**Kick-off: plug-in rectifier module for the 48 V telecom shelf**

Operators of telephone exchanges and base stations need a module that turns three-phase mains into 48 V DC. Five stand side by side in our existing shelf and feed one live busbar together with the batteries. We expect to build 20,000 a year, at a works cost of 400 euros.

**Electrical**
- 5 kW anywhere from 42 to 58 V, from 380 to 480 V mains
- No more than 6% wasted at full load
- Full power with 45 °C inlet air. Neighbours cover both sides, so air can pass only from front to back.
- Plugging in, or failing, must not pull the busbar down.
- Mains isolation to IEC 62368-1; IP20

**The shelf, which is fixed**
- Bays at 86 mm pitch, 223.5 mm clear height, 382 mm from the module's front face to the backplane
- The front may cover 18 mm below the bay floor and 5 mm above its roof. In service, controls may stand 10 mm proud.
- Each bay has a slot in its floor 45 to 54 mm behind the front face, an M3 thread in the front rail, a 7 mm guide pin, two clips for 2 x 20 mm blades, and floating sockets for mains with earth and for five signal poles.

**Handling**
- One technician swaps a module in a minute, with one screwdriver and the shelf live.
- At most 8 kg. It must stand a 270 N pull on the way out.
- Pushed home, it must hold against 100 N even if a screw is forgotten.
- Earth makes at least 2 mm before any other contact.
- If the cooling has moving parts, they must be replaceable from the front.

**Our shop**
We build power electronics on a hand assembly line. We have no welding, and none is planned.

**Design reasoning**

**What 5 kW at 42 V asks for**

The lowest voltage sets the current: 5,000 / 42 = 119 A. I rate the output at 120 A, which gives 5.8 kW at 48 V. The listed losses of the power devices, wound parts, fuse, shunt and discharge resistors add up to 256 W. Two fans take 22 W, so I allow 280 W for these.

The other load cases are a 270 N pull on the way out and a 100 N pull on a locked module whose screw was forgotten.

**Getting 280 W out between two neighbours**

Without fans, all six sides of the box have about 0.28 m². At 10 W/m²K that means a rise of about 100 K, and the neighbours cover the two largest sides. Air must be driven.

For a 15 K rise at 45 °C the flow is 280 / (1.11 x 1,007 x 15) = 0.017 m³/s, or 60 m³/h. With the 39 W that copper bars, capacitors and control may add, it is nearly 70 m³/h. The 86 mm pitch limits a fan to the 80 mm size. One would blow on only a third of the height, so two stand one above the other. Each moves 136 m³/h in free air, which leaves pressure for the grille, fins and vents.

The rear belongs to the contacts and can't be reached in service, so the fans sit in front. A sheet bracket behind them and a foam seal, squeezed from 3 to 2 mm, stop air from running back round them.

**One board on the side wall**

Two boards, one on each side wall, would double the area. Each takes 10 mm with its standoffs, which leaves 65 mm of the case's 85. The transformers stand 59 mm high, so almost nothing could face them, and 120 A would have to cross between boards.

I use one upright board, 213 x 304 x 2 mm, on 17 standoffs. It has 73 mm of height above it, and air runs along its length.

**Power path**

480 V mains peaks at 679 V, so the boost stage must work above that. I take 800 V, split into two banks of 400 V, which 450 V capacitors bear. Each bank feeds a half bridge and its own 2.9 kW transformer. The transformers isolate the output.

Four blocking transistors stand between the transformers' centre taps and the positive blade, so that the live busbar can't feed empty capacitors or a failed stage. The output capacitors aren't in the model yet.

The output needs more than board copper. Even four 0.105 mm layers in parallel would need 95 mm of width for each pole to give 40 mm², nearly half of the board. Nine tinned copper bars, 1.5 and 2 mm thick, are soldered underneath. The two blades are 2 x 20 mm: 120 / 40 = 3 A/mm².

**One heat sink, six times**

A separate sink for each stage would fit its heat better, but the cost aim decides for one aluminium section, one saw length and one drilling jig. Each sink carries four devices, two on each face, and each through-screw clamps a pair. Alumina insulators part the devices from the sinks. The output and blocking sinks still take the potential of the copper bars that their screws clamp.

**A box without welds**

The case is a bent steel tray, closed by a cover and a rear plate. All are 1 mm galvanised sheet, pierced in dies and bent. Threads are tapped in drawn collars 2.1 mm long, which gives an M3 screw four turns without nuts or welds. Countersunk heads lie flush, since neighbours pass close by.

Aluminium would save about 1.1 kg of the 1.7 kg in case and cover. The mass limit doesn't need it, so cheaper steel stays. Polycarbonate film lines both long walls.

**A front that does many jobs**

The bezel is one PC-ABS moulding with 2.1 mm walls and 1 degree of draft. It forms the grille, the lamp holes, the handle's recess and the bosses. Its slots are 6.3 mm wide, too narrow for a finger. Side cores make the pivot holes.

**Staying in when the screw is forgotten**

A captive screw alone would meet the shelf's thread, but a forgotten one leaves the module loose on live contacts. So the handle works a latch:

- Folded, a finger on the handle holds up the nose of a rocking steel latch, whose hook stands 3.5 mm into the floor slot.
- A sprung acetal slide puts its bolt 2.8 mm into the handle's left arm. Its spring gives about 3 N at rest and 6 N at the end of the 5 mm travel.
- To open, the technician turns the screw ten turns, pushes the slide and lets the handle out. The latch spring lifts the hook 1.5 mm inside the case's underside.
- The handle stops at 94 degrees, ready to pull.

The handle is die-cast zinc. A moulded one would want a metal insert for the thread that retains the screw. With 270 N at mid-grip over 69.6 mm, the bar sees 4,700 N·mm / 153 mm³ = 31 MPa.

**Blind contacts**

Earth reaches 379 mm back, the blades 376, the phases 374 and the signals 371. A moulded bush shrouds the blades, and each mains pin stands in its own 8 mm well. A collar in the rear plate takes the guide pin.

**Bought parts**

Fans, semiconductors, wound parts, capacitors, resistors, plugs, fuse, shunt, standoffs and screws are bought at their makers' sizes.

**Order of assembly**

1. Bolt the devices to the sinks in a jig. Solder the bars under the board, screw the sinks on, then add the wound parts, discharge resistors, blades, control card and plugs.
2. Stick the warning label on the case, clinch in the standoffs, rivet on its springs, stick in the film and screw the board down.
3. Fit the rear plate with its bush over the contacts, and nut the earth lug.
4. Fit the fan bracket, then the cover.
5. Screw the fans in from the front.
6. Build the front with handle, lock and latch as one unit, and fix it with three screws.

**Check against the brief**

- **5 kW from 42 to 58 V, 380 to 480 V mains:** rated for 120 A; to be tested.
- **Waste:** 280 W is 5.3% at 5 kW. Copper bars, capacitors and control come on top, and may take 39 W; to be tested.
- **45 °C inlet:** to be tested. The output sink, with four 10 W transistors, is the one to watch; its temperature has to be worked out.
- **Busbar undisturbed; isolation:** to be tested.
- **IP20:** met. The grille slots are 6.3 mm wide, the vents 5 mm and the mains wells 8 mm, against a 12 mm test finger. The only live parts that a finger can touch are the blades' tips, at 58 V or less.
- **Bay:** met. The front is 85.5 mm wide (pitch 86), and covers 17 mm below the floor (limit 18) and 4.5 mm above the roof (limit 5). The case is 223 mm high (limit 223.5), and the plugs end at 380 mm (limit 382).
- **Controls:** met; with the screw home, its head stands 7.7 mm proud (limit 10).
- **Mass:** met, 6.8 kg (limit 8).
- **One-minute swap:** one screw, one slide, one handle; to be timed.
- **270 N pull:** the handle's bar sees 31 MPa, and die-cast zinc yields at about 200. The path through the bezel's bosses and the 1 mm latch bracket has to be worked out, then tested.
- **100 N when locked:** to be tested. The pull tries to lift the hook, and puts about 100 N on the handle's finger and 85 N on the acetal bolt.
- **Earth first:** its tip leads the blades by 3 mm, where 2 are asked. Which makes first also hangs on the contact depths in the shelf, which our drawings of it must give.
- **Fans from the front:** met, with the module out of its bay and its front off; the cover stays on. But a hand can then reach through the fan openings to the 800 V stage, whose capacitors can still hold 4 x 0.5 x 560 µF x (400 V)² = 179 J. So a 68 kΩ resistor drains each bank of 1,120 µF. After 5 minutes 400 x e^(-300/76) = 8 V is left on it, or 15 V if the capacitors are 20% over their value. A label sunk in the case's side, beside the lower fan, says to wait those 5 minutes before the front comes off. A broken resistor would leave the charge, so the label must also say to measure before reaching in.
- **No welding:** met.
- **400 euros:** not costed; quotes and the hand line's time at 20,000 a year must settle it. The common sink, steel sheet and one-piece bezel serve it.

Three weak spots stay open. The board carries 2.4 kg of wound parts and capacitors, and I estimate its first resonance near 70 Hz, so transport needs a test, after a sum of the board's bending. The open handle leaves only 15 mm for fingers, which is tight in gloves; if the buyer's technicians wear them, the arms must grow. With the front removed, only the latch spring's friction keeps the latch shaft in place; it needs a retaining ring.

design.py (build123d, millimetres) builds the pieces and their assembly, and ends with product, the parts list, where each made piece names the folder of its shop programs. Its other words: bodies: what moves as one, the first standing still; joins: how the copies of a body hold; joints: a tree, each at 0 in the pose drawn; after: joints that move first; holds_by: the pair that keeps a setting, or hand, or load; stops: copies that meet at the end of a range; followers: pushed along until they touch; springs: their two ends; cables: drawn only; order: each copy with the way it comes from, and how far; show: about six seconds of the product at work; stands: false if it is held, hung or bolted down; mounted: what a wall, door or bench holds; hosted: borne by the machine named in part_of; part_of: the larger machine; in_place: wound, tied or threaded where it sits; yearly: how many are made in a year; spec: the ratings, loads, sizes and flows of such a product; tools: tool points with their payload. Part 1 of 2:

FILE: design.py
"""Plug-in three-phase rectifier module, 48 V, 5.8 kW. The origin is the middle of the bezel's lower front edge."""
import math

from build123d import *


# Bezel
WIDTH, HEIGHT, DEPTH = 85.5, 245, 380
BEZEL_D, WALL, DRAFT = 16, 2.1, 1
FACE_W, RAIL_DROP = 80.6, 1  # the face stands above a rail on each side
CROWN_Z, CROWN = 229.5, 3  # and falls back above the grille
GRILLE_Z, GRILLE_H, GRILLE_D = 146, 165, 4
SLOTS, SLOT_W, SLOT_PITCH, CROSS_BAR, BAR_R = 9, 6.3, 8.6, 3, 0.6
GRILLE_W = (SLOTS - 1) * SLOT_PITCH + SLOT_W
RING_D, BADGE_D, BADGE_SEAT = 29.5, 21, 1.6
LAMP_X, LAMP_Z, MARK_Z = [4.8 * (k - 4.5) for k in range(10)], 51, 47.2
STATUS_X, WINDOW_Z, WINDOW_W, WINDOW_H = (-14.5, 0, 14.5), 40, 46.4, 5.6
GUIDE_W, GUIDE_BACK = 50, 3.4  # the light guide's plate
DISH_W, DISH_H, DISH_Z, DISH_D, PANEL_T = 37, 15.4, 22, 1.3, 3
WELL_W, WELL_TOP, WELL_D = 80.4, 39.5, 12  # the handle's recess
ISLAND_W, ISLAND_Z = 58, 11.5  # the lock panel inside it
BEZEL_BOSSES, CARD_BOSSES = [(-33, 47), (33, 47)], [(-17, 33.4), (17, 33.4)]
EAR_Y, NUT_Z = 23, 234.4  # screw and nut that hold the bezel's top

# Handle, lock and latch
HANDLE_W, HANDLE_GAP, HANDLE_BAR, HANDLE_FOOT = 79.6, 59.6, 10.6, 0.4
HANDLE_FRONT, HANDLE_BACK, HANDLE_WALL = 0.3, 11.6, 2
ARM_X = (HANDLE_W + HANDLE_GAP) / 4
PIVOT_Y, PIVOT_Z, PIN_D, PIN_L = 7, 32.5, 3, 16
KNURL_L, PIN_HOLE = 2, 3.2  # the pins are fast in the bezel, and the handle turns on them
SCREW_AT, SCREW_L, SCREW_LIFT, SCREW_CLEAR = (34, 5.8), 20, 5, 5.4  # it goes on into an M3 thread of the shelf
FINGER_H, FINGER_TIP = 5, 20  # works the latch
LOCK_Z, LOCK_TRAVEL, FRAME_W, FRAME_H = 23, 5, 15.6, 11.6
SLIDE_FRONT, SLIDE_BACK, SLIDE_L, SLIDE_H = 4.4, 8.4, 21, 11.2
BOLT_H, BOLT_TIP, SPRING_SEAT = 6, -32.6, 24.5
BOLT_RAMP, RAMP_X = 32, -29  # the angle of the bolt's bevel, and where it begins
LATCH_X, LATCH_T, LATCH_PIVOT, LATCH_TOP = 34.45, 1.5, (33, 33), 39.5
SHAFT_D, SHAFT_L, SHAFT_HOLE, SPACER_L = 5, 82.6, 5.2, 4  # the latch's shaft lies in its bracket's flanges, between case and cover
HOOK_Y, HOOK_L, HOOK_Z, TANG_Y = 46, 6, 13.5, 24
INDICATOR_Y, INDICATOR_W, INDICATOR_Z, CARD_T, LAMP_SOCKET = 8.6, 51, (15, 56), 1.6, (0, 44)

# Sheet steel
T, BEND_R, FIT = 1, 1, 0.1
CORNER = T + BEND_R
CASE_X, CASE_BOTTOM, CASE_TOP, CASE_END = 42.4, 17, 240, 368
INNER_X, FLOOR, ROOF = CASE_X - T, CASE_BOTTOM + T, CASE_TOP - T
LAP_Z = (FLOOR + FIT, ROOF - FIT)  # cover and rear plate lap inside the case, which slides on a flat underside
TRAY_EDGE, COVER_EDGE = CORNER - CASE_X, -27
COVER_SCREWS = [(-33.5, y) for y in (70, 200, 345)]  # in top and bottom
REAR_SCREWS = [(x, 361) for x in (-15, 20)]  # in top and bottom
EAR_SCREW_Y, FRONT_SCREW_Y = 48, 26
FAN_EARS = {-1: (113, 232.5), 1: (57, 232.5)}  # heights on each side
FRONT_SCREW_Z = {-1: 27, 1: 47}
PANEL_Y, PANEL_L, PANEL_W, PANEL_R = 29, 57, 15, 2  # embosses beside the fans
LABEL_T, LABEL_W, LABEL_L = 0.2, 13, 50  # warning label, sunk in the case's lower emboss
COLLAR_H, CSK_D, CSK_HOLE = 1.1, 5.5, 4.1
SLIT_W, SLIT_END = 3.5, 57.5  # for the latch
BRACKET_Z, BRACKET_SIDE, BRACKET_END = (20.5, 58), 54, 40  # latch bracket
SHELF_W, SHELF_END = 77, 31  # its top flange
STOP_Y, STOP_Z, STOP_L = (33, 38), 41.4, 8.5  # a tab lanced from its right flange stops the latch, also with the front taken off
BRACKET_WINDOWS = [(LATCH_X - 0.75, 31.5, 6.5, 19), (*LAMP_SOCKET, 22, 14)]  # x, z, width, height: latch and indicator plug
SLEEVE_D, SLEEVE_BORE, SLEEVE_L = 8, 5.2, 72.6  # keeps the latch in its place on the shaft
PLATE_Z, EAR_W, EAR_END, AIR_FLAT = (45, 236.5), 8, 53, 72  # fan bracket
FAN_SOCKETS, SOCKET_HOLE, SOCKET_L = [(x, GRILLE_Z) for x in (10, -10)], (12, 6), 16  # between the fans
TIE_X, TIE_Z, TIE_SPAN, TIE_HOLE = 10, 52, 9, 3.5  # tie for the sockets' leads
FAN_LOOP, LAMP_LOOP = (22, 21.5, 8.5), (-22, 85, 12)  # x, y and radius: spare lead, to plug the fans and the front in while they are out
TIE_HOLES = [(TIE_X + side * TIE_SPAN / 2, TIE_Z) for side in (-1, 1)]
GASKET_T, GASKET_FITTED, GASKET_Y = 1, 0.7, (360, 365)  # on the rear plate's flanges
REAR_X, REAR_Z = INNER_X - GASKET_FITTED, (LAP_Z[0] + CORNER, LAP_Z[1] - CORNER)
REAR_FLANGE, REAR_LIP, LIP_EDGE, VENT_D, VENT_PITCH = 359, 354, COVER_EDGE + 1, 5, (5.2, 6.05)
GUIDE_HOLE, EARTH_STUD = (-28, 128, 8), (-20, 161, 4)  # x, z and diameter, in the rear plate
LEAVES, LEAF_T, LEAF_W, LEAF_FOOT, LEAF_RAMP, LEAF_ANGLE, LEAF_R = [(-5, 110), (-5, 260)], 0.2, 10, 8, 18, 8, 2  # case springs
POCKET_W, POCKET_L, POCKET_D, RIVET_D = 12, 47, 1.4, 2  # their tips and rivets lie sunk in the case's top
POCKETS = [(x, y + LEAF_FOOT / 2 - LEAF_RAMP) for x, y in LEAVES]
RIVETS = [(x, y + LEAF_FOOT / 2) for x, y in LEAVES]

# Fans: standard 80 mm frame with holes 71.5 apart
FAN_S, FAN_T, FAN_HOLES, FAN_BORE, FAN_HUB, FAN_FLANGE, FAN_BLADES = 80, 32, 71.5, 76.4, 34, 4, 7
FAN_PITCH, FAN_FRONT = 89, 10
FAN_BACK, FAN_Z = FAN_FRONT + FAN_T, (GRILLE_Z - FAN_PITCH / 2, GRILLE_Z + FAN_PITCH / 2)
FAN_SCREWS = [(i * FAN_HOLES / 2, z + j * FAN_HOLES / 2) for z in FAN_Z for i in (-1, 1) for j in (-1, 1)]
SEAL_T, SEAL_FITTED, HEAD_ROOM = 3, 2, 9
SEAL_SIZE, SEAL_BORE = (FAN_S + 0.6, FAN_S + FAN_PITCH + 0.6), FAN_BORE - 2

# Power board, whose own x is the height in the module and y the depth
BOARD_X, BOARD_Y, BOARD_T, STANDOFF_L, LEAD_OUT = (22, 235), (58, 362), 2, 8, 2.5
BOARD_HOLES = [(27, 63), (168, 63), (231, 96.5), (110, 128), (168.5, 135), (231, 135), (46, 192), (150, 212), (231, 209), (94, 262), (166, 258), (79, 325), (27, 352)]
LINER_T, LINER_EDGES = 0.5, (FLOOR + 2.5, ROOF - 2.5, BOARD_Y[0] - 2, REAR_FLANGE - 0.5)
EARTH_PAD, FAN_PLUGS, LAMP_PLUG = (163, 342), [(38, 62.5), (38, 70)], (31, 77)
PHASE_SINKS, BRIDGE_SINK, OUTPUT_SINK, BLOCKING_SINK = [(140, y) for y in (83, 133, 183)], (92, 165), (94, 292), (45, 300)
SINKS = [*PHASE_SINKS, BRIDGE_SINK, OUTPUT_SINK, BLOCKING_SINK]
SINK_L, SINK_W, SINK_H, STEM, FINS, FIN_PITCH = 48, 46, 68, 6, 7, 6
SINK_SCREW, SINK_TAP, SINK_DRILL = 19, 9, 11.5  # M3
DEVICE_Y, DEVICE_HOLE, DEVICE_T, LEAD_X, INSULATOR_T, WASHER_T = 11.5, 20, 5, 2.4, 2, 0.6  # TO-247
MOSFET_LEADS, DIODE_LEADS = [(0, -5.45), (0, 0), (0, 5.45)], [(0, -5.45), (0, 5.45)]
LANES = (224, 202, 180)  # the three phases through the input filter
BOOST_CHOKES, BOOST_LEADS = [(LANES[1], y) for y in (77, 115.5, 154)], [(15, 0), (-15, 0)]
FILTER_CHOKE, FILTER_LEADS = (LANES[1], 277), [(x - LANES[1], y) for x in LANES for y in (14, -14)]
LINK_CAPS, CAP_LEADS, CAN_D = [(x, y) for x in (97, 66) for y in (74, 105)], [(5, 0), (-5, 0)], 30
DISCHARGE_RESISTORS, DISCHARGE_LEADS = [(84, 130), (50, 130)], [(15, 0), (-15, 0)]  # one for each bank, downwind of the capacitors
TRANSFORMERS, PRIMARY_LEADS = [(OUTPUT_SINK[0] + dx, 240) for dx in (40, -40)], [(6, -21), (-6, -21)]  # air reaches the sink between them
SECONDARY_LEADS = [(x + dx, 21) for x in (-19, 0, 19) for dx in (-3, 3)]
CONTROL_AT, CONTROL_SIZE, HEADER_ROWS, HEADER_PITCH = (33, 168), (56, 54), 22, 2.54
HEADER_GAP = 18  # a row without pins parts the shelf's floating lines from the module's own
HEADER_LEADS = [((j - 0.5) * HEADER_PITCH, (k - (HEADER_ROWS - 1) / 2) * HEADER_PITCH) for k in range(HEADER_ROWS) if k != HEADER_GAP for j in (0, 1)]
HEADER_REACH, HEADER_RISE = 5.5, 4  # to the card's face, and to the middle of its holes

PLUG_Y, PLUG_H, PLUG_FRONT, PLUG_POCKET, PLUG_EAR, EAR_T = 352, 15, -4, 14, 5, 3
AC_PLUG, AC_PINS, AC_W = 194, (-18, -6, 6, 18), 52  # earth first
SIGNAL_PLUG, SIGNAL_PINS, SIGNAL_W = 140, [HEADER_PITCH * (k - 2) for k in range(5)], 18
EARTH_TIP, BLADE_TIP, PHASE_TIP, SIGNAL_TIP = 379, 376, 374, 371  # in the order in which they make
PLUGS = ((AC_PLUG, AC_W), (SIGNAL_PLUG, SIGNAL_W))
PLUG_HOLES = [(x + side * (w / 2 + PLUG_EAR), PLUG_Y) for x, w in PLUGS for side in (-1, 1)]
STANDOFFS = BOARD_HOLES + PLUG_HOLES
BLADES, BLADE_T, BLADE_W, BLADE_RISE, BLADE_LEGS = (45, 65), 2, 20, 2, [337 + 6.5 * k for k in range(4)]  # 40 mm2 for 120 A
BEVEL_H, BEVEL_ANGLE = 0.6, 15  # coined on both faces of a blade's tip
BEVEL_START = BLADE_TIP - BEVEL_H / math.tan(math.radians(BEVEL_ANGLE))
ROW_PITCH, ROW_SPAN = 24, 16  # fuse and shunt follow the negative blade, each on two rows of legs
FUSE_X, SHUNT_X = (BLADES[1] + k * ROW_PITCH - ROW_SPAN / 2 for k in (1, 2))
ROW_LEADS = [(side * ROW_SPAN / 2, y) for side in (-1, 1) for y in BLADE_LEGS]
BUSH_AT, BUSH_W, BUSH_H, BUSH_WALL, BUSH_FLOOR, BUSH_SCREW = (sum(BLADES) / 2, BLADE_RISE + BLADE_W / 2), 42, 28, 2, 2.5, (26, 8)
BOARD_FACE = CASE_X - STANDOFF_L - BOARD_T
# x, z, width and height of the rear plate's windows
REAR_WINDOWS = [(BOARD_FACE - PLUG_H / 2, z, PLUG_H + 1, w + 1) for z, w in PLUGS] + [(BOARD_FACE - BUSH_AT[1], BUSH_AT[0], BUSH_H + 0.5, BUSH_W + 0.5)]
BUSH_SCREWS = [(BOARD_FACE - BUSH_AT[1] - BUSH_SCREW[1], BUSH_AT[0] + s * BUSH_SCREW[0]) for s in (-1, 1)]

# Copper bars that carry the output under the board: the place that their corners count from, thickness, corners
THICK_BAR, THIN_BAR, BAR_CORNER = 2, 1.5, 1
SOURCES = [(4.4, -8.5), (10, -8.5), (10, -3.5), (4.4, -3.5), (4.4, 14.5)]  # along a sink's stem, with a tab to a source
OTHER_SOURCES = [(-x, -y) for x, y in SOURCES]
DRAINS = [(11, 24), (11, 13.5), (5.4, 13.5), (5.4, 9.5), (11, 9.5), (11, -9.5), (5.4, -9.5), (5.4, -13.5)]  # beside it, with tabs to two drains
BARS = {
    "Near bar": (OUTPUT_SINK, THIN_BAR, [(14, -35), (29, -35), (29, -25), (14, -9.5), *DRAINS[6:], (11, -13.5), (11, -21), (14, -24)]),
    "Far bar": (OUTPUT_SINK, THIN_BAR, [(33, -35), (48, -35), (48, -25), (15, 13.5), *DRAINS[2:5], (11, 2), (33, -24)]),
    "Return bar": (OUTPUT_SINK, THICK_BAR, [(-10, -23), (4.4, -23), *SOURCES, (20, 14.5), (30, 26), (30, 50), (26, 55), (26, 69), (15, 69), (15, 39), (-4.4, 24), *OTHER_SOURCES, (-10, -14.5)]),
    "Tap bar": (BLOCKING_SINK, THICK_BAR, [(-21, -55), (115, -55), (115, -35), (101, -35), (101, -44.5), (-1, -44.5), (-1, -32), (4.4, -26), *SOURCES, (10, 14.5), (10, 23), (-4.4, 23),
                                           *OTHER_SOURCES, (-13, -14.5), (-21, -22)]),
    "Positive bar": (BLOCKING_SINK, THIN_BAR, [*DRAINS, (15, -13.5), (22, -5), (22, 31.5), (14.5, 31.5), (14.5, 61), (-10, 61), (-10, 46), (-22, 34), (-22, -13.5), *[(-x, y) for x, y in DRAINS[::-1]]]),
    "Link bar": ((BLADES[1], sum(BLADE_LEGS) / 4), THICK_BAR, [(-4, -14), (12, -14), (12, 14), (-4, 14)]),
}

UP = (Align.CENTER, Align.CENTER, Align.MIN)
DOWN = (Align.CENTER, Align.CENTER, Align.MAX)


def fore(y):
    """The plane at depth y, seen from the front; it extrudes forward."""
    return Plane.XZ.offset(-y)


def aft(y):
    """The plane at depth y, seen from behind (x runs the other way); it extrudes rearward."""
    return Plane((0, y, 0), (-1, 0, 0), (0, 1, 0))


def wall(side, x):
    """The upright plane at side * x, with y and z as its own x and y."""
    return Plane.YZ.offset(side * x)


def span(x0, x1, y0, y1, r=0, mode=Mode.ADD):
    """A rectangle of a sketch, by its edges."""
    with Locations(((x0 + x1) / 2, (y0 + y1) / 2)):
        if r:
            RectangleRounded(abs(x1 - x0), abs(y1 - y0), r, mode=mode)
        else:
            Rectangle(abs(x1 - x0), abs(y1 - y0), mode=mode)


def block(x0, x1, y0, y1, z0, z1, mode=Mode.ADD):
    """A box of a part, by its faces."""
    with Locations(((x0 + x1) / 2, (y0 + y1) / 2, (z0 + z1) / 2)):
        Box(abs(x1 - x0), abs(y1 - y0), abs(z1 - z0), mode=mode)


def opening_angle(ahead, above, face):
    """How far a face turns about a pivot, at the distance face from it, until it meets an edge."""
    return math.degrees(math.atan2(above, ahead) - math.asin(face / math.hypot(ahead, above)))


# ---------------------------------------------------------------- front

def face_profile(y):
    """The bezel from the side, with its face at depth y."""
    with BuildSketch(Plane.YZ) as profile:
        with BuildLine():
            top = (y + CROWN, HEIGHT)
            Polyline((y, CROWN_Z), (y, 0), (BEZEL_D, 0), (BEZEL_D, HEIGHT), top)
            TangentArc((y, CROWN_Z), top, tangent=(0, 1))
        make_face()
    return profile.sketch


def handle_well(grow):
    """The handle's recess, or with grow the wall round it."""
    with BuildPart() as well:
        with BuildSketch(fore(WELL_D + grow)):
            span(-WELL_W / 2 - grow, WELL_W / 2 + grow, -5, WELL_TOP + grow)
            span(-ISLAND_W / 2 + grow, ISLAND_W / 2 - grow, ISLAND_Z + grow, 60, 3 - grow, Mode.SUBTRACT)
        extrude(amount=WELL_D + grow + 1, taper=-DRAFT)
    return well.part


def bezel_room():
    """The hollow behind the bezel's face, with the ways through to the handle."""
    with BuildPart() as room:
        with BuildSketch(fore(BEZEL_D)):
            span(WALL - WIDTH / 2, WIDTH / 2 - WALL, WALL, HEIGHT - WALL, 0.8)
        extrude(amount=BEZEL_D, taper=DRAFT)
        extrude(face_profile(WALL), WIDTH, both=True, mode=Mode.INTERSECT)
        add(handle_well(WALL), mode=Mode.SUBTRACT)
        block(-ISLAND_W / 2, ISLAND_W / 2, 0, PANEL_T, ISLAND_Z, DISH_Z + DISH_H / 2 + 1, Mode.SUBTRACT)
        with BuildSketch(fore(GRILLE_D)):
            span(-GRILLE_W / 2 - 0.6, GRILLE_W / 2 + 0.6, GRILLE_Z - GRILLE_H / 2 - 0.6, GRILLE_Z + GRILLE_H / 2 + 0.6)
        extrude(amount=GRILLE_D, mode=Mode.SUBTRACT)
        with BuildSketch(fore(BEZEL_D)):  # for the lock's bolt
            span(BOLT_TIP - 0.8, -ISLAND_W / 2 + 4, LOCK_Z - BOLT_H / 2 - 0.5, LOCK_Z + BOLT_H / 2 + 0.5)
        extrude(amount=BEZEL_D - SLIDE_FRONT + 0.3, taper=DRAFT)
        with BuildSketch(fore(BEZEL_D)):  # for the handle's finger
            span(LATCH_X - 2.3, LATCH_X + 2.3, PIVOT_Z - 13.5, WELL_TOP - 0.4)
        extrude(amount=BEZEL_D - WELL_D, taper=DRAFT)
    return room.part


def grille_slots():
    with BuildSketch() as hub:
        Circle(RING_D / 2)
        Rectangle(WIDTH, CROSS_BAR + 0.6)
        fillet([v for v in hub.vertices() if abs(v.X) < RING_D and abs(v.Y) > 1], 7)
    with BuildSketch() as slots:
        with GridLocations(SLOT_PITCH, 1, SLOTS, 1):
            Rectangle(SLOT_W, GRILLE_H)
        with GridLocations(1, FAN_PITCH, 1, 2):
            Rectangle(WIDTH, CROSS_BAR, mode=Mode.SUBTRACT)
        add(hub.sketch, mode=Mode.SUBTRACT)
        corner = lambda v: abs(v.X) > GRILLE_W / 2 - 0.1 and abs(v.Y) > GRILLE_H / 2 - 0.1
        fillet([v for v in slots.vertices() if corner(v)], 3)
    return [Face(slot.outer_wire().offset_2d(-1.4).offset_2d(1.4)) for slot in slots.faces()]

def make_bezel():
    with BuildPart() as bezel:
        with BuildSketch(fore(BEZEL_D)):
            span(-WIDTH / 2, WIDTH / 2, 0, HEIGHT)
        extrude(amount=BEZEL_D, taper=DRAFT)
        with BuildPart(mode=Mode.INTERSECT):
            extrude(face_profile(RAIL_DROP), WIDTH, both=True)
            extrude(face_profile(0), FACE_W / 2, both=True)
        upright = [e for e in bezel.edges() if e.bounding_box().size.Z > 10 and e.center().Y < 3]
        fillet([e for e in upright if abs(e.center().X) > FACE_W / 2 + 1], 0.9)
        add(bezel_room(), mode=Mode.SUBTRACT)
        add(handle_well(0), mode=Mode.SUBTRACT)
        # Rim that presses the fan seal
        with BuildSketch(aft(WALL)):
            with Locations((0, GRILLE_Z)):
                Rectangle(GRILLE_W + 3.4, GRILLE_H + 3.4)
                Rectangle(GRILLE_W + 0.4, GRILLE_H + 0.4, mode=Mode.SUBTRACT)
        extrude(amount=FAN_FRONT - SEAL_FITTED - WALL, taper=DRAFT)
        with BuildSketch(fore(FAN_FRONT - SEAL_FITTED)), Locations(FAN_SCREWS):
            Rectangle(HEAD_ROOM, HEAD_ROOM)
        extrude(amount=1.6, mode=Mode.SUBTRACT)
        # Grille and badge seat
        extrude([aft(0) * Pos(0, GRILLE_Z) * slot for slot in grille_slots()], GRILLE_D, taper=3, mode=Mode.SUBTRACT)
        fillet([e for e in bezel.edges(Select.LAST) if e.bounding_box().max.Y < 0.01], BAR_R)
        with Locations(aft(0) * Pos(0, GRILLE_Z)):
            Cylinder(BADGE_D / 2 + 0.15, BADGE_SEAT, align=UP, mode=Mode.SUBTRACT)
            Cylinder(2.5, BADGE_SEAT + 0.8, align=UP, mode=Mode.SUBTRACT)  # room for the stub of the badge's gate
        # Lamp holes, status window and the engraved current scale
        with BuildSketch(fore(0)):
            with Locations([(x, LAMP_Z) for x in LAMP_X]):
                RectangleRounded(2.5, 2.9, 1)
            with Locations((0, WINDOW_Z)):
                RectangleRounded(WINDOW_W, WINDOW_H, 1)
        extrude(amount=-WALL, mode=Mode.SUBTRACT)
        with BuildSketch(fore(0)):
            for k, x in enumerate(LAMP_X):
                span(x - 1.9, x + 1.9, MARK_Z - 0.6 - 0.2 * k, MARK_Z)
        extrude(amount=-0.3, mode=Mode.SUBTRACT)
        # Dish and opening for the lock
        with BuildSketch(Plane.XY.offset(DISH_Z)):
            with BuildLine():
                ThreePointArc((-DISH_W / 2, 0), (0, DISH_D), (DISH_W / 2, 0))
                Line((DISH_W / 2, 0), (-DISH_W / 2, 0))
            make_face()
        extrude(amount=DISH_H / 2, both=True, mode=Mode.SUBTRACT)
        with BuildSketch(fore(0)), Locations((0, LOCK_Z)):
            RectangleRounded(FRAME_W + 0.5, FRAME_H + 0.5, 1.4)
        extrude(amount=-PANEL_T, mode=Mode.SUBTRACT)
        # Bosses for the latch bracket, the indicator board and the captive screw
        for places, root, top, outside, bore in ((BEZEL_BOSSES, WALL, BEZEL_D, 6.4, 2.3), (CARD_BOSSES, WALL, INDICATOR_Y, 4.8, 1.75), ([SCREW_AT], WELL_D, BEZEL_D, 9, SCREW_CLEAR)):
            with Locations([fore(top) * Pos(x, z) for x, z in places]):
                Cone(outside / 2, outside / 2 + (top - root) * 0.01, top - root, align=UP)
                Cone(bore / 2 + (top - root) * 0.005, bore / 2 - (top - root) * 0.005, top - root, align=UP, mode=Mode.SUBTRACT)
        # Ear with a nut trap under the case's top
        with BuildSketch(aft(WALL)):
            span(-4.8, 4.8, NUT_Z - 2.4, ROOF + 0.12)
        extrude(amount=EAR_Y + 5 - WALL, taper=0.5)
        for half, floor in ((2.95, EAR_Y - 3.3), (2.3, WALL + 0.5)):
            with BuildSketch(fore(EAR_Y + 5)):
                span(-half, half, NUT_Z - 0.3, NUT_Z + 2.5)
            extrude(amount=EAR_Y + 5 - floor, taper=0.5, mode=Mode.SUBTRACT)
        with Locations([aft(EAR_Y - 3.3) * Pos(x, NUT_Z + 1.2) for x in (-3.2, 3.2)]):  # crush ribs that grip the nut
            Cone(0.5, 0.45, 6, align=UP)
        with Locations((0, EAR_Y, NUT_Z)):
            Cylinder(1.7, 12, mode=Mode.SUBTRACT)
        # Pivot holes
        with Locations([wall(side, ARM_X) * Pos(PIVOT_Y, PIVOT_Z) for side in (-1, 1)]):
            Cylinder(PIN_D / 2, PIN_L + 2, mode=Mode.SUBTRACT)
    return bezel.part


def make_badge():
    with BuildPart() as badge:
        with BuildSketch(Plane.XZ):
            with BuildLine():
                Polyline((0, 2.9), (0, 0.7), (BADGE_D / 2 - 4, 0.4), (BADGE_D / 2 - 3.6, 0), (BADGE_D / 2, 0), (BADGE_D / 2, 1.8))
                TangentArc((0, 2.9), (BADGE_D / 2, 1.8), tangent=(1, 0))
            make_face()
        revolve()
        fillet(badge.edges().filter_by(GeomType.CIRCLE).filter_by_position(Axis.Z, 1.7, 1.9), 0.4)
    return badge.part


def make_light_guide():
    """Status window and ten bar lamps on one plate, with a pipe to each LED and two feet on the board."""
    with BuildPart() as guide:
        with BuildSketch(aft(WALL)):
            span(-GUIDE_W / 2, GUIDE_W / 2, WINDOW_Z - 3.8, LAMP_Z + 2.6, 1)
        extrude(amount=GUIDE_BACK - WALL)
        with BuildSketch(fore(WALL)):
            with Locations([(x, LAMP_Z) for x in LAMP_X]):
                RectangleRounded(2.3, 2.7, 0.9)
            with Locations((0, WINDOW_Z)):
                RectangleRounded(WINDOW_W - 0.3, WINDOW_H - 0.3, 0.9)
        extrude(amount=WALL - 0.1, taper=DRAFT)
        with Locations([aft(GUIDE_BACK) * Pos(x, z) for row, z in ((LAMP_X, LAMP_Z), (STATUS_X, WINDOW_Z)) for x in row]):
            Cone(1.2, 1.1, INDICATOR_Y - 1.4 - GUIDE_BACK, align=UP)
        with Locations([aft(GUIDE_BACK) * Pos(x, WINDOW_Z + 2) for x in (-23, 23)]):
            Cone(1.3, 1.2, INDICATOR_Y - GUIDE_BACK, align=UP)
    return guide.part


def make_slide_guide():
    """The frame round the knob; behind the bezel it is the slide's track and the spring's pocket."""
    half, floor = (SLIDE_L + LOCK_TRAVEL) / 2, SLIDE_FRONT - 0.2
    with BuildPart() as guide:
        with BuildSketch(aft(PANEL_T)), Locations((0, LOCK_Z)):
            RectangleRounded(2 * half + 3, SLIDE_H + 3.4, 1)
            span(-SPRING_SEAT - 1.5, 0, -3.6, 3.6)
            span(0, SPRING_SEAT + 1.5, -BOLT_H / 2 - 1.7, BOLT_H / 2 + 1.7)
        extrude(amount=INDICATOR_Y - PANEL_T, taper=DRAFT)
        with BuildSketch(fore(INDICATOR_Y)), Locations((0, LOCK_Z)):
            Rectangle(2 * half, SLIDE_H + 0.5)
            span(0, SPRING_SEAT + 0.04, -2.1, 2.1)
            span(-ISLAND_W / 2, 0, -BOLT_H / 2 - 0.25, BOLT_H / 2 + 0.25)
        extrude(amount=INDICATOR_Y - floor, taper=DRAFT, mode=Mode.SUBTRACT)
        with BuildSketch(fore(PANEL_T)), Locations((0, LOCK_Z)):
            RectangleRounded(FRAME_W, FRAME_H, 1.2)
        extrude(amount=PANEL_T - 0.6, taper=DRAFT)
        with BuildSketch(fore(floor)), Locations((0, LOCK_Z)):
            RectangleRounded(FRAME_W - 2.4, FRAME_H - 2.4, 0.5)
        extrude(amount=floor, taper=-DRAFT, mode=Mode.SUBTRACT)
    return guide.part


def make_lock_slide():
    x, thick = -LOCK_TRAVEL / 2, SLIDE_BACK - SLIDE_FRONT
    with BuildPart() as slide:
        with BuildSketch(fore(SLIDE_BACK)), Locations((0, LOCK_Z)):
            span(x - SLIDE_L / 2, x + SLIDE_L / 2, -SLIDE_H / 2, SLIDE_H / 2, 0.5)
            span(BOLT_TIP, x, -BOLT_H / 2, BOLT_H / 2)
        extrude(amount=thick, taper=DRAFT)
        # The closing handle comes from the front and above, and pushes the bolt aside
        split(bisect_by=Plane((RAMP_X, SLIDE_FRONT, LOCK_Z + BOLT_H / 2), z_dir=(-math.sqrt(2) / math.tan(math.radians(BOLT_RAMP)), -1, 1)), keep=Keep.BOTTOM)
        with BuildSketch(fore(SLIDE_BACK)), Locations((0, LOCK_Z)):  # cored from behind
            span(x - SLIDE_L / 2 + 2, x + SLIDE_L / 2 - 2, 2 - SLIDE_H / 2, SLIDE_H / 2 - 2, 0.8)
            span(BOLT_TIP + 5, x, -1, 1)
        extrude(amount=thick - 2, taper=DRAFT, mode=Mode.SUBTRACT)
        block(x + SLIDE_L / 2 - 1, x + SLIDE_L / 2 + 3, SLIDE_FRONT + 1.1, SLIDE_BACK - 1.1, LOCK_Z - 0.9, LOCK_Z + 0.9)  # spring peg
        with BuildPart():  # knob, with ribs that run along the mould's pull
            with BuildSketch(fore(SLIDE_FRONT)), Locations((x, LOCK_Z)):
                Rectangle(3.2, 8.8)
                with GridLocations(3.6, 1.6, 2, 5):
                    Circle(0.55, mode=Mode.SUBTRACT)
            extrude(amount=8, taper=DRAFT)
            with Locations(wall(1, x) * Pos(5, LOCK_Z)):
                Cylinder(8, 5, mode=Mode.INTERSECT)
    return slide.part


def handle_profile():
    """An arm from the side: its top is rounded about the pivot."""
    front, back = PIVOT_Y - HANDLE_FRONT, HANDLE_BACK - PIVOT_Y
    with BuildSketch(Plane.YZ) as profile:
        with BuildLine():
            nose = CenterArc((PIVOT_Y, PIVOT_Z), front, 180, -41)
            heel = CenterArc((PIVOT_Y, PIVOT_Z), back, 0, 90)
            Line(nose @ 1, heel @ 1)
            Polyline(nose @ 0, (HANDLE_FRONT, 0), (HANDLE_BACK, 0), heel @ 0)
        make_face()
    return profile.sketch


def bolt_window():
    """The opening through the left arm that the lock's bolt catches in."""
    with BuildPart() as window:
        with BuildSketch(Plane((-WIDTH / 2, 0, 0), (0, 1, 0), (1, 0, 0))):
            span(SLIDE_FRONT - 0.8, SLIDE_BACK + 0.45, LOCK_Z - BOLT_H / 2 - 0.8, LOCK_Z + BOLT_H / 2 + 0.8, 0.5)
        extrude(amount=(WIDTH - HANDLE_GAP) / 2 + 1, taper=DRAFT)
    return window.part


def make_handle(drilled=True):
    outer, inner = HANDLE_W / 2, HANDLE_GAP / 2
    with BuildPart() as handle:
        with BuildSketch(fore(HANDLE_BACK)):
            span(-outer, outer, HANDLE_FOOT, 60, 1)
            span(-inner, inner, HANDLE_BAR, 70, 1.2, Mode.SUBTRACT)
        extrude(amount=HANDLE_BACK - HANDLE_FRONT, taper=DRAFT)
        fillet(handle.edges().group_by(Axis.Y)[0], 0.7)
        extrude(handle_profile(), WIDTH, both=True, mode=Mode.INTERSECT)
        with BuildSketch(fore(HANDLE_BACK)):  # cored from behind
            span(HANDLE_WALL - outer, SCREW_AT[0] - 4.5, HANDLE_FOOT + HANDLE_WALL, HANDLE_BAR - HANDLE_WALL, 1)
            for side in (-1, 1):
                span(side * (inner + HANDLE_WALL), side * (outer - HANDLE_WALL), HANDLE_BAR, PIVOT_Z - 3.2, 1)
        extrude(amount=HANDLE_BACK - HANDLE_FRONT - HANDLE_WALL, taper=2, mode=Mode.SUBTRACT)
        fillet(handle.edges(Select.LAST).group_by(Axis.Y)[0], 0.5)
        add(bolt_window(), mode=Mode.SUBTRACT)
        with BuildSketch(fore(HANDLE_FRONT)), Locations((-ARM_X, 18.5)):  # recess for the label
            RectangleRounded(5.4, 30, 1)
        extrude(amount=-0.3, mode=Mode.SUBTRACT)
        with BuildPart() as finger:
            with BuildSketch(aft(HANDLE_BACK - 1)), Locations((-LATCH_X, PIVOT_Z)):
                Rectangle(3.2, FINGER_H)
            extrude(amount=FINGER_TIP - HANDLE_BACK + 1, taper=2)
            fillet(finger.edges().group_by(Axis.Y)[-1].filter_by(Axis.X), 2)
        # The captive screw's seat: tapped in front, relieved behind
        with Locations(fore(WELL_D) * Pos(SCREW_AT)):
            Cylinder(3.8, WELL_D - HANDLE_BACK, align=UP)
            Cone(2.3, 2, 8, align=UP, mode=Mode.SUBTRACT)
        if drilled:
            with Locations(fore(WELL_D) * Pos(SCREW_AT)):
                Cylinder(1.5, WELL_D, align=UP, mode=Mode.SUBTRACT)
            with Locations(wall(1, 0) * Pos(PIVOT_Y, PIVOT_Z)):
                Cylinder(PIN_HOLE / 2, WIDTH, mode=Mode.SUBTRACT)
    return handle.part


def latch_outline():
    """Corners with their radii, in y and z: the nose lies on the handle's finger, the tang carries the spring."""
    nose, (y, z) = PIVOT_Z + FINGER_H / 2 - 0.15, LATCH_PIVOT
    return [(14.4, nose, 0.8), (21, nose, 1.5), (y - 4, z - 6, 3), (HOOK_Y, z - 9, 1.5), (HOOK_Y, HOOK_Z, 0.8), (HOOK_Y + HOOK_L - 3, HOOK_Z, 1), (HOOK_Y + HOOK_L, FLOOR, 2),
            (HOOK_Y + HOOK_L, LATCH_TOP, 4), (TANG_Y + 1.5, LATCH_TOP, 0.4), (TANG_Y + 1.5, LATCH_TOP + 3.5, 0.8), (TANG_Y - 1.5, LATCH_TOP + 3.5, 0.8), (TANG_Y - 1.5, LATCH_TOP, 0.4), (14.4, LATCH_TOP, 1.5)]


def rounded(corners):
    """A face from corners (x, y, radius)."""
    with BuildSketch() as shape:
        Polygon([c[:2] for c in corners], align=None)
        for x, y, r in corners:
            fillet(shape.vertices().sort_by_distance((x, y, 0))[0], r)
    return shape.sketch


def make_latch():
    with BuildPart() as latch:
        with BuildSketch():
            add(rounded(latch_outline()))
            with Locations(LATCH_PIVOT):
                Circle(SHAFT_HOLE / 2, mode=Mode.SUBTRACT)
        extrude(amount=LATCH_T)
    return latch.part


def make_latch_shaft():
    with BuildPart() as shaft:
        Cylinder(SHAFT_D / 2, SHAFT_L)
        chamfer(shaft.edges().filter_by(GeomType.CIRCLE), 0.3)
    return shaft.part


def make_latch_sleeve():
    return make_tube(SLEEVE_D, SLEEVE_BORE, SLEEVE_L)


def make_fan_seal():
    """Covers the fans' frames and the gap between them; the bezel's rim carries it, and presses it in by a third."""
    with BuildPart() as seal:
        with BuildSketch():
            Rectangle(*SEAL_SIZE)
            with GridLocations(1, FAN_PITCH, 1, 2):
                Circle(SEAL_BORE / 2, mode=Mode.SUBTRACT)
                with GridLocations(FAN_HOLES + 1, FAN_HOLES, 2, 2):
                    Rectangle(HEAD_ROOM + 1, HEAD_ROOM + 0.2, mode=Mode.SUBTRACT)
        extrude(amount=SEAL_T)
    return seal.part


def make_indicator_board():
    with BuildPart() as board:
        with BuildSketch():
            span(-INDICATOR_W / 2, INDICATOR_W / 2, *INDICATOR_Z)
            with Locations(CARD_BOSSES):
                Circle(1.2, mode=Mode.SUBTRACT)
        extrude(amount=CARD_T)
    return board.part


# ---------------------------------------------------------------- sheet steel

def channel(x0, x1, y0, y1):
    """A closed sheet section with bent corners; a span then cuts its open side away."""
    span(x0, x1, y0, y1, CORNER)
    span(x0 + T, x1 - T, y0 + T, y1 - T, BEND_R, Mode.SUBTRACT)


def inward(point, way):
    """A place on the outer face of a sheet, with its z pointing in."""
    return Plane(point, z_dir=way).location


def collars(places, d=3):
    """Extruded holes; those of 3 and 4 are tapped."""
    with Locations(places):
        Cylinder((d + T) / 2, T + COLLAR_H, align=UP)
        Cylinder(d / 2, T + COLLAR_H, align=UP, mode=Mode.SUBTRACT)


def countersinks(places):
    with Locations(places):
        Cone(CSK_D / 2, CSK_HOLE / 2, (CSK_D - CSK_HOLE) / 2, align=UP, mode=Mode.SUBTRACT)
        Cylinder(CSK_HOLE / 2, T, align=UP, mode=Mode.SUBTRACT)


def embosses(places, w, length, deep):
    """Pressed in from planes on a sheet's outer face, with walls at 45 degrees."""
    with BuildPart(mode=Mode.PRIVATE) as dent:
        with BuildSketch():
            RectangleRounded(w + 2 * deep, length + 2 * deep, PANEL_R + deep)
        extrude(amount=deep, taper=45)
    for inset, mode in ((T, Mode.ADD), (0, Mode.SUBTRACT)):
        with Locations([place.offset(inset) for place in places]):
            add(dent.part, mode=mode)


def fan_panels(side):
    embosses([Plane((side * CASE_X, PANEL_Y, z), (0, 1, 0), (-side, 0, 0)) for z in FAN_Z], PANEL_W, PANEL_L, T)


def top_and_bottom(places, inset):
    return [inward((x, y, z), (0, 0, way)) for z, way in ((CASE_BOTTOM + inset, 1), (CASE_TOP - inset, -1)) for x, y in places]


def side_screws(side, x=CASE_X, fans=True, front=True):
    spots = [(EAR_SCREW_Y, z) for z in FAN_EARS[side]] * fans + [(FRONT_SCREW_Y, FRONT_SCREW_Z[side])] * front
    return [inward((side * x, y, z), (-side, 0, 0)) for y, z in spots]


EAR_SCREW = inward((0, EAR_Y, CASE_TOP), (0, 0, -1))


def make_case():
    with BuildPart() as case:
        with BuildSketch(fore(CASE_END)):
            channel(-WIDTH, CASE_X, CASE_BOTTOM, CASE_TOP)
            span(-WIDTH, TRAY_EDGE, 0, HEIGHT, mode=Mode.SUBTRACT)
        extrude(amount=CASE_END - BEZEL_D)
        fan_panels(1)
        embosses([Plane((x, y, CASE_TOP), (1, 0, 0), (0, 0, -1)) for x, y in POCKETS], POCKET_W, POCKET_L, POCKET_D)
        countersinks([*top_and_bottom(COVER_SCREWS + REAR_SCREWS, 0), *side_screws(1), EAR_SCREW])
        with BuildSketch(wall(1, INNER_X)), Locations([(y, z) for z, y in STANDOFFS]):
            Circle(2.1)
        with BuildSketch(Plane.XY.offset(ROOF - POCKET_D)), Locations(RIVETS):
            Circle(RIVET_D / 2)
        with BuildSketch(Plane.XY.offset(CASE_BOTTOM)):
            span(LATCH_X - SLIT_W / 2, LATCH_X + SLIT_W / 2, 0, SLIT_END, 0.5)
        extrude(amount=T, mode=Mode.SUBTRACT)
    return case.part


def make_cover():
    with BuildPart() as cover:
        with BuildSketch(fore(CASE_END)):
            channel(-CASE_X, WIDTH, *LAP_Z)
            span(COVER_EDGE, WIDTH, 0, HEIGHT, mode=Mode.SUBTRACT)
        extrude(amount=CASE_END - BEZEL_D)
        fan_panels(-1)
        collars(top_and_bottom(COVER_SCREWS, T + FIT))
        countersinks(side_screws(-1))
    return cover.part


def make_fan_bracket():
    flat = INNER_X - CORNER
    with BuildPart() as bracket:
        with BuildSketch(fore(FAN_BACK + T)):
            span(-flat, flat, *PLATE_Z)
            with Locations(FAN_SOCKETS):
                RectangleRounded(*SOCKET_HOLE, 0.3, mode=Mode.SUBTRACT)
            with Locations(TIE_HOLES):
                Circle(TIE_HOLE / 2, mode=Mode.SUBTRACT)
            with BuildSketch(mode=Mode.SUBTRACT), Locations([(0, z) for z in FAN_Z]):
                Circle(FAN_BORE / 2)
                Rectangle(AIR_FLAT, FAN_S, mode=Mode.INTERSECT)
        extrude(amount=T)
        collars([inward((x, FAN_BACK, z), (0, 1, 0)) for x, z in FAN_SCREWS], 4)
        for side, heights in FAN_EARS.items():
            for z in heights:
                with BuildSketch(Plane.XY.offset(z)):
                    channel(-INNER_X, INNER_X, FAN_BACK, DEPTH)
                    span(side * flat, side * CASE_X, 0, EAR_END, mode=Mode.INTERSECT)
                extrude(amount=EAR_W / 2, both=True)
            collars(side_screws(side, INNER_X, front=False))
    return bracket.part


SPRING_COLLAR = inward((LATCH_X, TANG_Y, BRACKET_Z[1]), (0, 0, -1))


def make_latch_bracket():
    with BuildPart() as bracket:
        with BuildSketch(Plane.XY.offset(BRACKET_Z[0])):
            channel(-INNER_X, INNER_X, BEZEL_D, DEPTH)
            span(-CASE_X, CASE_X, 0, BRACKET_END, mode=Mode.INTERSECT)
        extrude(amount=BRACKET_SIDE - BRACKET_Z[0])
        with BuildSketch(Plane.YZ):
            channel(BEZEL_D, DEPTH, 0, BRACKET_Z[1])
            span(0, SHELF_END, BRACKET_SIDE, HEIGHT, mode=Mode.INTERSECT)
        extrude(amount=SHELF_W / 2, both=True)
        with BuildSketch(fore(BEZEL_D + T)):
            with Locations(BEZEL_BOSSES):
                Circle(1.6)
            for x, z, w, h in BRACKET_WINDOWS:
                span(x - w / 2, x + w / 2, z - h / 2, z + h / 2, 1)
        extrude(amount=T, mode=Mode.SUBTRACT)
        collars([*side_screws(-1, INNER_X, fans=False), *side_screws(1, INNER_X, fans=False), SPRING_COLLAR])
        collars([inward((side * INNER_X, *LATCH_PIVOT), (-side, 0, 0)) for side in (-1, 1)], SHAFT_HOLE)
        block(INNER_X - T, INNER_X, *STOP_Y, STOP_Z + T / 2, STOP_Z + T / 2 + STOP_L, Mode.SUBTRACT)
        block(INNER_X - T / 2 - STOP_L, INNER_X - T / 2, *STOP_Y, STOP_Z, STOP_Z + T)
    return bracket.part


REAR_HOLES = [EARTH_STUD, *[(x, z, 3.2) for x, z in BUSH_SCREWS]]

def vents():
    """Staggered hexagons wherever the rear plate's windows and screws leave room."""
    busy = [*REAR_WINDOWS, *[(x, z, d + 4, d + 4) for x, z, d in (GUIDE_HOLE, *REAR_HOLES)]]
    grid = [(VENT_PITCH[0] * (i - 6.5), VENT_PITCH[1] * (j + i % 2 / 2) + (FLOOR + ROOF) / 2) for i in range(14) for j in range(-17, 18 - i % 2)]
    return [(u, v) for u, v in grid if all(abs(u - x) > (w + VENT_D) / 2 + 1.5 or abs(v - z) > (h + VENT_D) / 2 + 1.5 for x, z, w, h in busy)]


def make_rear_plate():
    """A tray: flanges stiffen its sides, lips take its screws, and a collar leads the shelf's guide pin in."""
    with BuildPart() as plate:
        with BuildSketch(Plane.XY.offset(REAR_Z[0])):
            channel(-REAR_X, REAR_X, 0, CASE_END)
            span(-CASE_X, CASE_X, REAR_FLANGE, DEPTH, mode=Mode.INTERSECT)
        extrude(amount=REAR_Z[1] - REAR_Z[0])
        with BuildSketch(wall(1, LIP_EDGE)):
            channel(0, CASE_END, *LAP_Z)
            span(REAR_LIP, DEPTH, 0, HEIGHT, mode=Mode.INTERSECT)
        extrude(amount=REAR_X - CORNER - LIP_EDGE)
        collars(top_and_bottom(REAR_SCREWS, T + FIT))
        collars([inward((GUIDE_HOLE[0], CASE_END, GUIDE_HOLE[1]), (0, -1, 0))], GUIDE_HOLE[2])
        with BuildSketch(fore(CASE_END)):
            for x, z, w, h in REAR_WINDOWS:
                span(x - w / 2, x + w / 2, z - h / 2, z + h / 2, 1)
            for x, z, d in REAR_HOLES:
                with Locations((x, z)):
                    Circle(d / 2)
        extrude(amount=T, mode=Mode.SUBTRACT)
        with BuildPart(mode=Mode.PRIVATE) as punch:
            with BuildSketch():
                RegularPolygon(VENT_D / 2, 6, major_radius=False)
            extrude(amount=2 * T, both=True)
        with Locations([fore(CASE_END) * Pos(at) for at in vents()]):
            add(punch.part, mode=Mode.SUBTRACT)
    return plate.part


def make_case_spring():
    """A bowed leaf on the case's top that bears on the shelf; its foot leads into the bay."""
    run, rise = (LEAF_RAMP * f(math.radians(LEAF_ANGLE)) for f in (math.cos, math.sin))
    with BuildPart() as leaf:
        with BuildSketch(Plane.YZ.shift_origin((0, 0, LEAF_T / 2))):
            with BuildLine():
                FilletPolyline((-LEAF_FOOT, 0), (0, 0), (run, rise), (2 * run, 0), radius=LEAF_R + LEAF_T / 2)
            trace(line_width=LEAF_T)
        extrude(amount=LEAF_W / 2, both=True)
        with Locations((0, -LEAF_FOOT / 2)):
            Cylinder(RIVET_D / 2, 1, mode=Mode.SUBTRACT)
    return leaf.part


def make_liner(holes=()):
    """Insulating film, laid out like the power board."""
    with BuildPart() as liner:
        with BuildSketch():
            span(*LINER_EDGES, 3)
            with Locations(*holes):
                Circle(2.5, mode=Mode.SUBTRACT)
        extrude(amount=LINER_T)
    return liner.part


# ---------------------------------------------------------------- power stage

def sink_outline():
    """A stem with tapered fins to both sides, above the devices."""
    side = [(STEM / 2, 0)]
    for k in range(FINS):
        z = SINK_H - 1.1 - FIN_PITCH * (FINS - 1 - k)
        side += [(STEM / 2, z - 1.1), (SINK_W / 2, z - 0.7), (SINK_W / 2, z + 0.7), (STEM / 2, z + 1.1)]
    return side + [(-x, z) for x, z in reversed(side)]


def sink_section():
    with BuildSketch() as section:
        Polygon(sink_outline(), align=None)
        fillet([v for v in section.vertices() if 0 < v.Y < SINK_H - 0.1], 0.6)
    return section.sketch


def make_heat_sink():
    with BuildPart() as sink:
        with BuildSketch(Plane.XZ):
            add(sink_section())
        extrude(amount=SINK_L / 2, both=True)
        with Locations([Plane.YZ * Pos(y, DEVICE_HOLE) for y in (-DEVICE_Y, DEVICE_Y)]):
            Cylinder(1.7, STEM, mode=Mode.SUBTRACT)
        with Locations((0, -SINK_SCREW), (0, SINK_SCREW)):
            Cylinder(1.5, SINK_TAP, align=UP, mode=Mode.SUBTRACT)
            Cylinder(1.25, SINK_DRILL, align=UP, mode=Mode.SUBTRACT)
    return sink.part


def devices(sink, side):
    """Where the two devices on one face of a sink stand: x, y, angle."""
    return [(sink[0] + side * (STEM / 2 + INSULATOR_T + LEAD_X), sink[1] + y, 90 - 90 * side) for y in (-DEVICE_Y, DEVICE_Y)]


DIODES = [d for s in PHASE_SINKS for d in devices(s, -1)]
BOOST_FETS = [d for s in PHASE_SINKS for d in devices(s, 1)]
BRIDGE_FETS = devices(BRIDGE_SINK, 1) + devices(BRIDGE_SINK, -1)
OUTPUT_FETS = devices(OUTPUT_SINK, 1) + devices(OUTPUT_SINK, -1)
BLOCKING_FETS = devices(BLOCKING_SINK, 1) + devices(BLOCKING_SINK, -1)
# Places, leads and hole diameter of all that is soldered in as a piece of its own
SOLDERED = {
    "Boost diode": (DIODES, DIODE_LEADS, 1.5),
    "Boost transistor": (BOOST_FETS, MOSFET_LEADS, 1.5),
    "Bridge transistor": (BRIDGE_FETS, MOSFET_LEADS, 1.5),
    "Output transistor": (OUTPUT_FETS, MOSFET_LEADS, 1.5),
    "Blocking transistor": (BLOCKING_FETS, MOSFET_LEADS, 1.5),
    "Boost choke": (BOOST_CHOKES, BOOST_LEADS, 2.3),
    "Filter choke": ([FILTER_CHOKE], FILTER_LEADS, 2.3),
    "Link capacitor": (LINK_CAPS, CAP_LEADS, 2),
    "Discharge resistor": (DISCHARGE_RESISTORS, DISCHARGE_LEADS, 1),
    "Transformer": (TRANSFORMERS, PRIMARY_LEADS + SECONDARY_LEADS, 3.3),
    "Card header": ([CONTROL_AT], HEADER_LEADS, 1),
    "AC contacts": ([(AC_PLUG, PLUG_Y)], [(x, 0) for x in AC_PINS], 3.3),
    "Signal contacts": ([(SIGNAL_PLUG, PLUG_Y)], [(x, 0) for x in SIGNAL_PINS], 1),
    "DC blade": ([(x, 0) for x in BLADES], [(0, y) for y in BLADE_LEGS], 4.3),
    "Output fuse": ([(FUSE_X, 0)], ROW_LEADS, 4.3),
    "Shunt": ([(SHUNT_X, 0)], ROW_LEADS, 4.3),
}
SINK_FEET = [(x, y + dy) for x, y in SINKS for dy in (-SINK_SCREW, SINK_SCREW)]


def spot(x, y, angle=0):
    return Pos(x, y) * Rot(0, 0, angle)


def board_holes():
    """The power board's holes for screws and for soldered pieces: x, y, diameter."""
    soldered = [((spot(*p) * Pos(lead)).position, d) for places, leads, d in SOLDERED.values() for p in places for lead in leads]
    return [(*at, 3.2) for at in STANDOFFS + SINK_FEET] + [(*EARTH_PAD, 3)] + [(at.X, at.Y, d) for at, d in soldered]


def make_power_board():
    with BuildPart() as board:
        with BuildSketch():
            span(*BOARD_X, *BOARD_Y)
            for x, y, d in board_holes():
                with Locations((x, y)):
                    Circle(d / 2, mode=Mode.SUBTRACT)
        extrude(amount=BOARD_T)
    return board.part


def bar_blank(name):
    """A bar's rounded corners, and the board's holes that it covers, in the board's own x and y."""
    (u, v), thick, corners = BARS[name]
    outline = [(u + x, v + y, BAR_CORNER) for x, y in corners]
    face = rounded(outline).face()
    return outline, [(x, y, max(d, 0.8 * thick)) for x, y, d in board_holes() if face.is_inside((x, y, 0))]


def make_bar(name):
    outline, holes = bar_blank(name)
    with BuildPart() as bar:
        with BuildSketch():
            add(rounded(outline))
            for x, y, d in holes:
                with Locations((x, y)):
                    Circle(d / 2, mode=Mode.SUBTRACT)
        extrude(amount=BARS[name][1])
    return bar.part


def make_control_card():
    with BuildPart() as card:
        with BuildSketch():
            span(-CONTROL_SIZE[0] / 2, CONTROL_SIZE[0] / 2, 0.5, CONTROL_SIZE[1])
            with Locations([(y, HEADER_RISE + x) for x, y in HEADER_LEADS]):
                Circle(0.5, mode=Mode.SUBTRACT)
        extrude(amount=CARD_T)
    return card.part


def blade_outline():
    """Corners with their radii, in depth and height above the board: four legs, and a tongue with a lead-in."""
    top, foot, corners = BLADE_RISE + BLADE_W, -BOARD_T - LEAD_OUT, []
    for y in BLADE_LEGS:
        corners += [(y - 1.75, 0, 0.2), (y - 1.75, foot, 0.6), (y + 1.75, foot, 0.6), (y + 1.75, 0, 0.2)]
    start, end = BLADE_LEGS[0] - 4, BLADE_LEGS[-1] + 4
    return [(start, 0, 1), *corners, (end, 0, 0.8), (end, BLADE_RISE, 1), (BLADE_TIP - 3, BLADE_RISE, 2), (BLADE_TIP, BLADE_RISE + 2, 2), (BLADE_TIP, top - 2, 2), (BLADE_TIP - 3, top, 2),
            (start + 14, top, 5), (start, 8, 3)]


def make_dc_blade():
    with BuildPart() as blade:
        with BuildSketch():
            add(rounded(blade_outline()))
        extrude(amount=BLADE_T)
        with BuildSketch(Plane.XZ):  # bevels that part the clip's fingers
            Polygon((BEVEL_START, 0), (BLADE_TIP, 0), (BLADE_TIP, BEVEL_H), align=None)
            mirror(about=Plane.XZ.offset(-BLADE_T / 2))
        extrude(amount=2 * BLADE_W, both=True, mode=Mode.SUBTRACT)
    return blade.part


def make_blade_bush():
    """Carries the blades through the rear plate, each in a pocket that reaches past its tip; z = 0 lies on the plate's inner face and points into the case."""
    reach, pitch = DEPTH - CASE_END + T, BLADES[1] - BLADES[0]
    ears = [(side * BUSH_SCREW[0], BUSH_SCREW[1]) for side in (-1, 1)]
    with BuildPart() as bush:
        with BuildSketch():
            RectangleRounded(BUSH_W + 3, BUSH_H + 3, 2)
            with Locations((0, BUSH_SCREW[1])):
                SlotCenterToCenter(2 * BUSH_SCREW[0], 8)
        extrude(amount=BUSH_WALL)
        for plane, length in ((Plane.XY.reverse(), reach), (Plane.XY, BUSH_FLOOR + BUSH_WALL)):
            with BuildSketch(plane):
                RectangleRounded(BUSH_W, BUSH_H, 2)
            extrude(amount=length, taper=DRAFT)
        with BuildSketch(Plane.XY.offset(-reach)), GridLocations(pitch, 1, 2, 1):
            RectangleRounded(pitch - BUSH_WALL, BUSH_H - 2 * BUSH_WALL, 1)
        extrude(amount=reach + BUSH_FLOOR, taper=0.5, mode=Mode.SUBTRACT)
        with Locations(ears):
            Cone(3.2, 3, 9, align=UP)
            Cone(1.3, 1.2, 9, align=UP, mode=Mode.SUBTRACT)
        with BuildSketch(Plane.XY.offset(BUSH_FLOOR + BUSH_WALL).reverse()), GridLocations(pitch, 1, 2, 1):
            Rectangle(BLADE_T + 1, BLADE_W + 1)
        extrude(amount=BUSH_WALL, taper=2, mode=Mode.SUBTRACT)
    return bush.part


# ---------------------------------------------------------------- bought parts

def leads(places, d, top=1):
    with Locations([(x, y, top) for x, y in places]):
        Cylinder(d / 2, top + BOARD_T + LEAD_OUT, align=DOWN)


def make_device(pins):
    """TO-247, with its tab toward -x."""
    with BuildPart() as device:
        block(-LEAD_X, DEVICE_T - LEAD_X, -7.95, 7.95, DEVICE_HOLE - 14.8, DEVICE_HOLE + 6.2)
        with Locations(Plane.YZ * Pos(0, DEVICE_HOLE)):
            Cylinder(1.8, 12, mode=Mode.SUBTRACT)
        leads(pins, 1.25, 6)
    return device.part


def make_insulator():
    with BuildPart() as pad:
        block(-LEAD_X - INSULATOR_T, -LEAD_X, -10, 10, DEVICE_HOLE - 17, DEVICE_HOLE + 8)
        with Locations(Plane.YZ * Pos(0, DEVICE_HOLE)):
            Cylinder(1.6, 12, mode=Mode.SUBTRACT)
    return pad.part


def make_choke(d, thick, base, pins):
    with BuildPart() as choke:
        with BuildSketch(Plane.XY.offset(d / 2 + 2)), Locations((d / 3, 0)):
            RectangleRounded(d / 3, thick, 6)
        revolve(axis=Axis((0, 0, d / 2 + 2), (0, 1, 0)))
        Box(*base, 3, align=UP)
        leads(pins, 2)
    return choke.part


def make_link_capacitor():
    with BuildPart() as can:
        Cylinder(CAN_D / 2, 55, align=UP)
        fillet(can.edges().filter_by(GeomType.CIRCLE), 1.5)
        leads(CAP_LEADS, 1.7)
    return can.part


def make_discharge_resistor():
    """Stands clear of the board, so that air passes all round it."""
    with BuildPart() as resistor:
        with Locations(Plane.YZ * Pos(0, 8)):
            Cylinder(4, 24)
        for x, y in DISCHARGE_LEADS:
            bent_pin((x, y), 8, (-x, 0, 0), 5, 0.8)
    return resistor.part


def make_transformer():
    with BuildPart() as transformer:
        Box(54, 48, 4, align=UP)
        with Locations((0, 0, 4)):
            Box(55, 25, 55, align=UP)  # ferrite
        with BuildSketch(Plane.XY.offset(13)):
            RectangleRounded(37, 46, 10)  # winding
        extrude(amount=37)
        leads(PRIMARY_LEADS + SECONDARY_LEADS, 3)
    return transformer.part


def make_row_part(high):
    """A fuse or shunt on two rows of legs."""
    with BuildPart() as part:
        block(-ROW_SPAN / 2 - 2.5, ROW_SPAN / 2 + 2.5, BLADE_LEGS[0] - 3, BLADE_LEGS[-1] + 3, 0, high)
        leads(ROW_LEADS, 4)
    return part.part


def bent_pin(start, rise, way, length, d):
    """A pin that rises through the board and runs on level."""
    leads([start], d, rise + d / 2)
    with Locations(Plane((*start, rise), z_dir=way)):
        Cylinder(d / 2 - 0.01, length, align=UP)
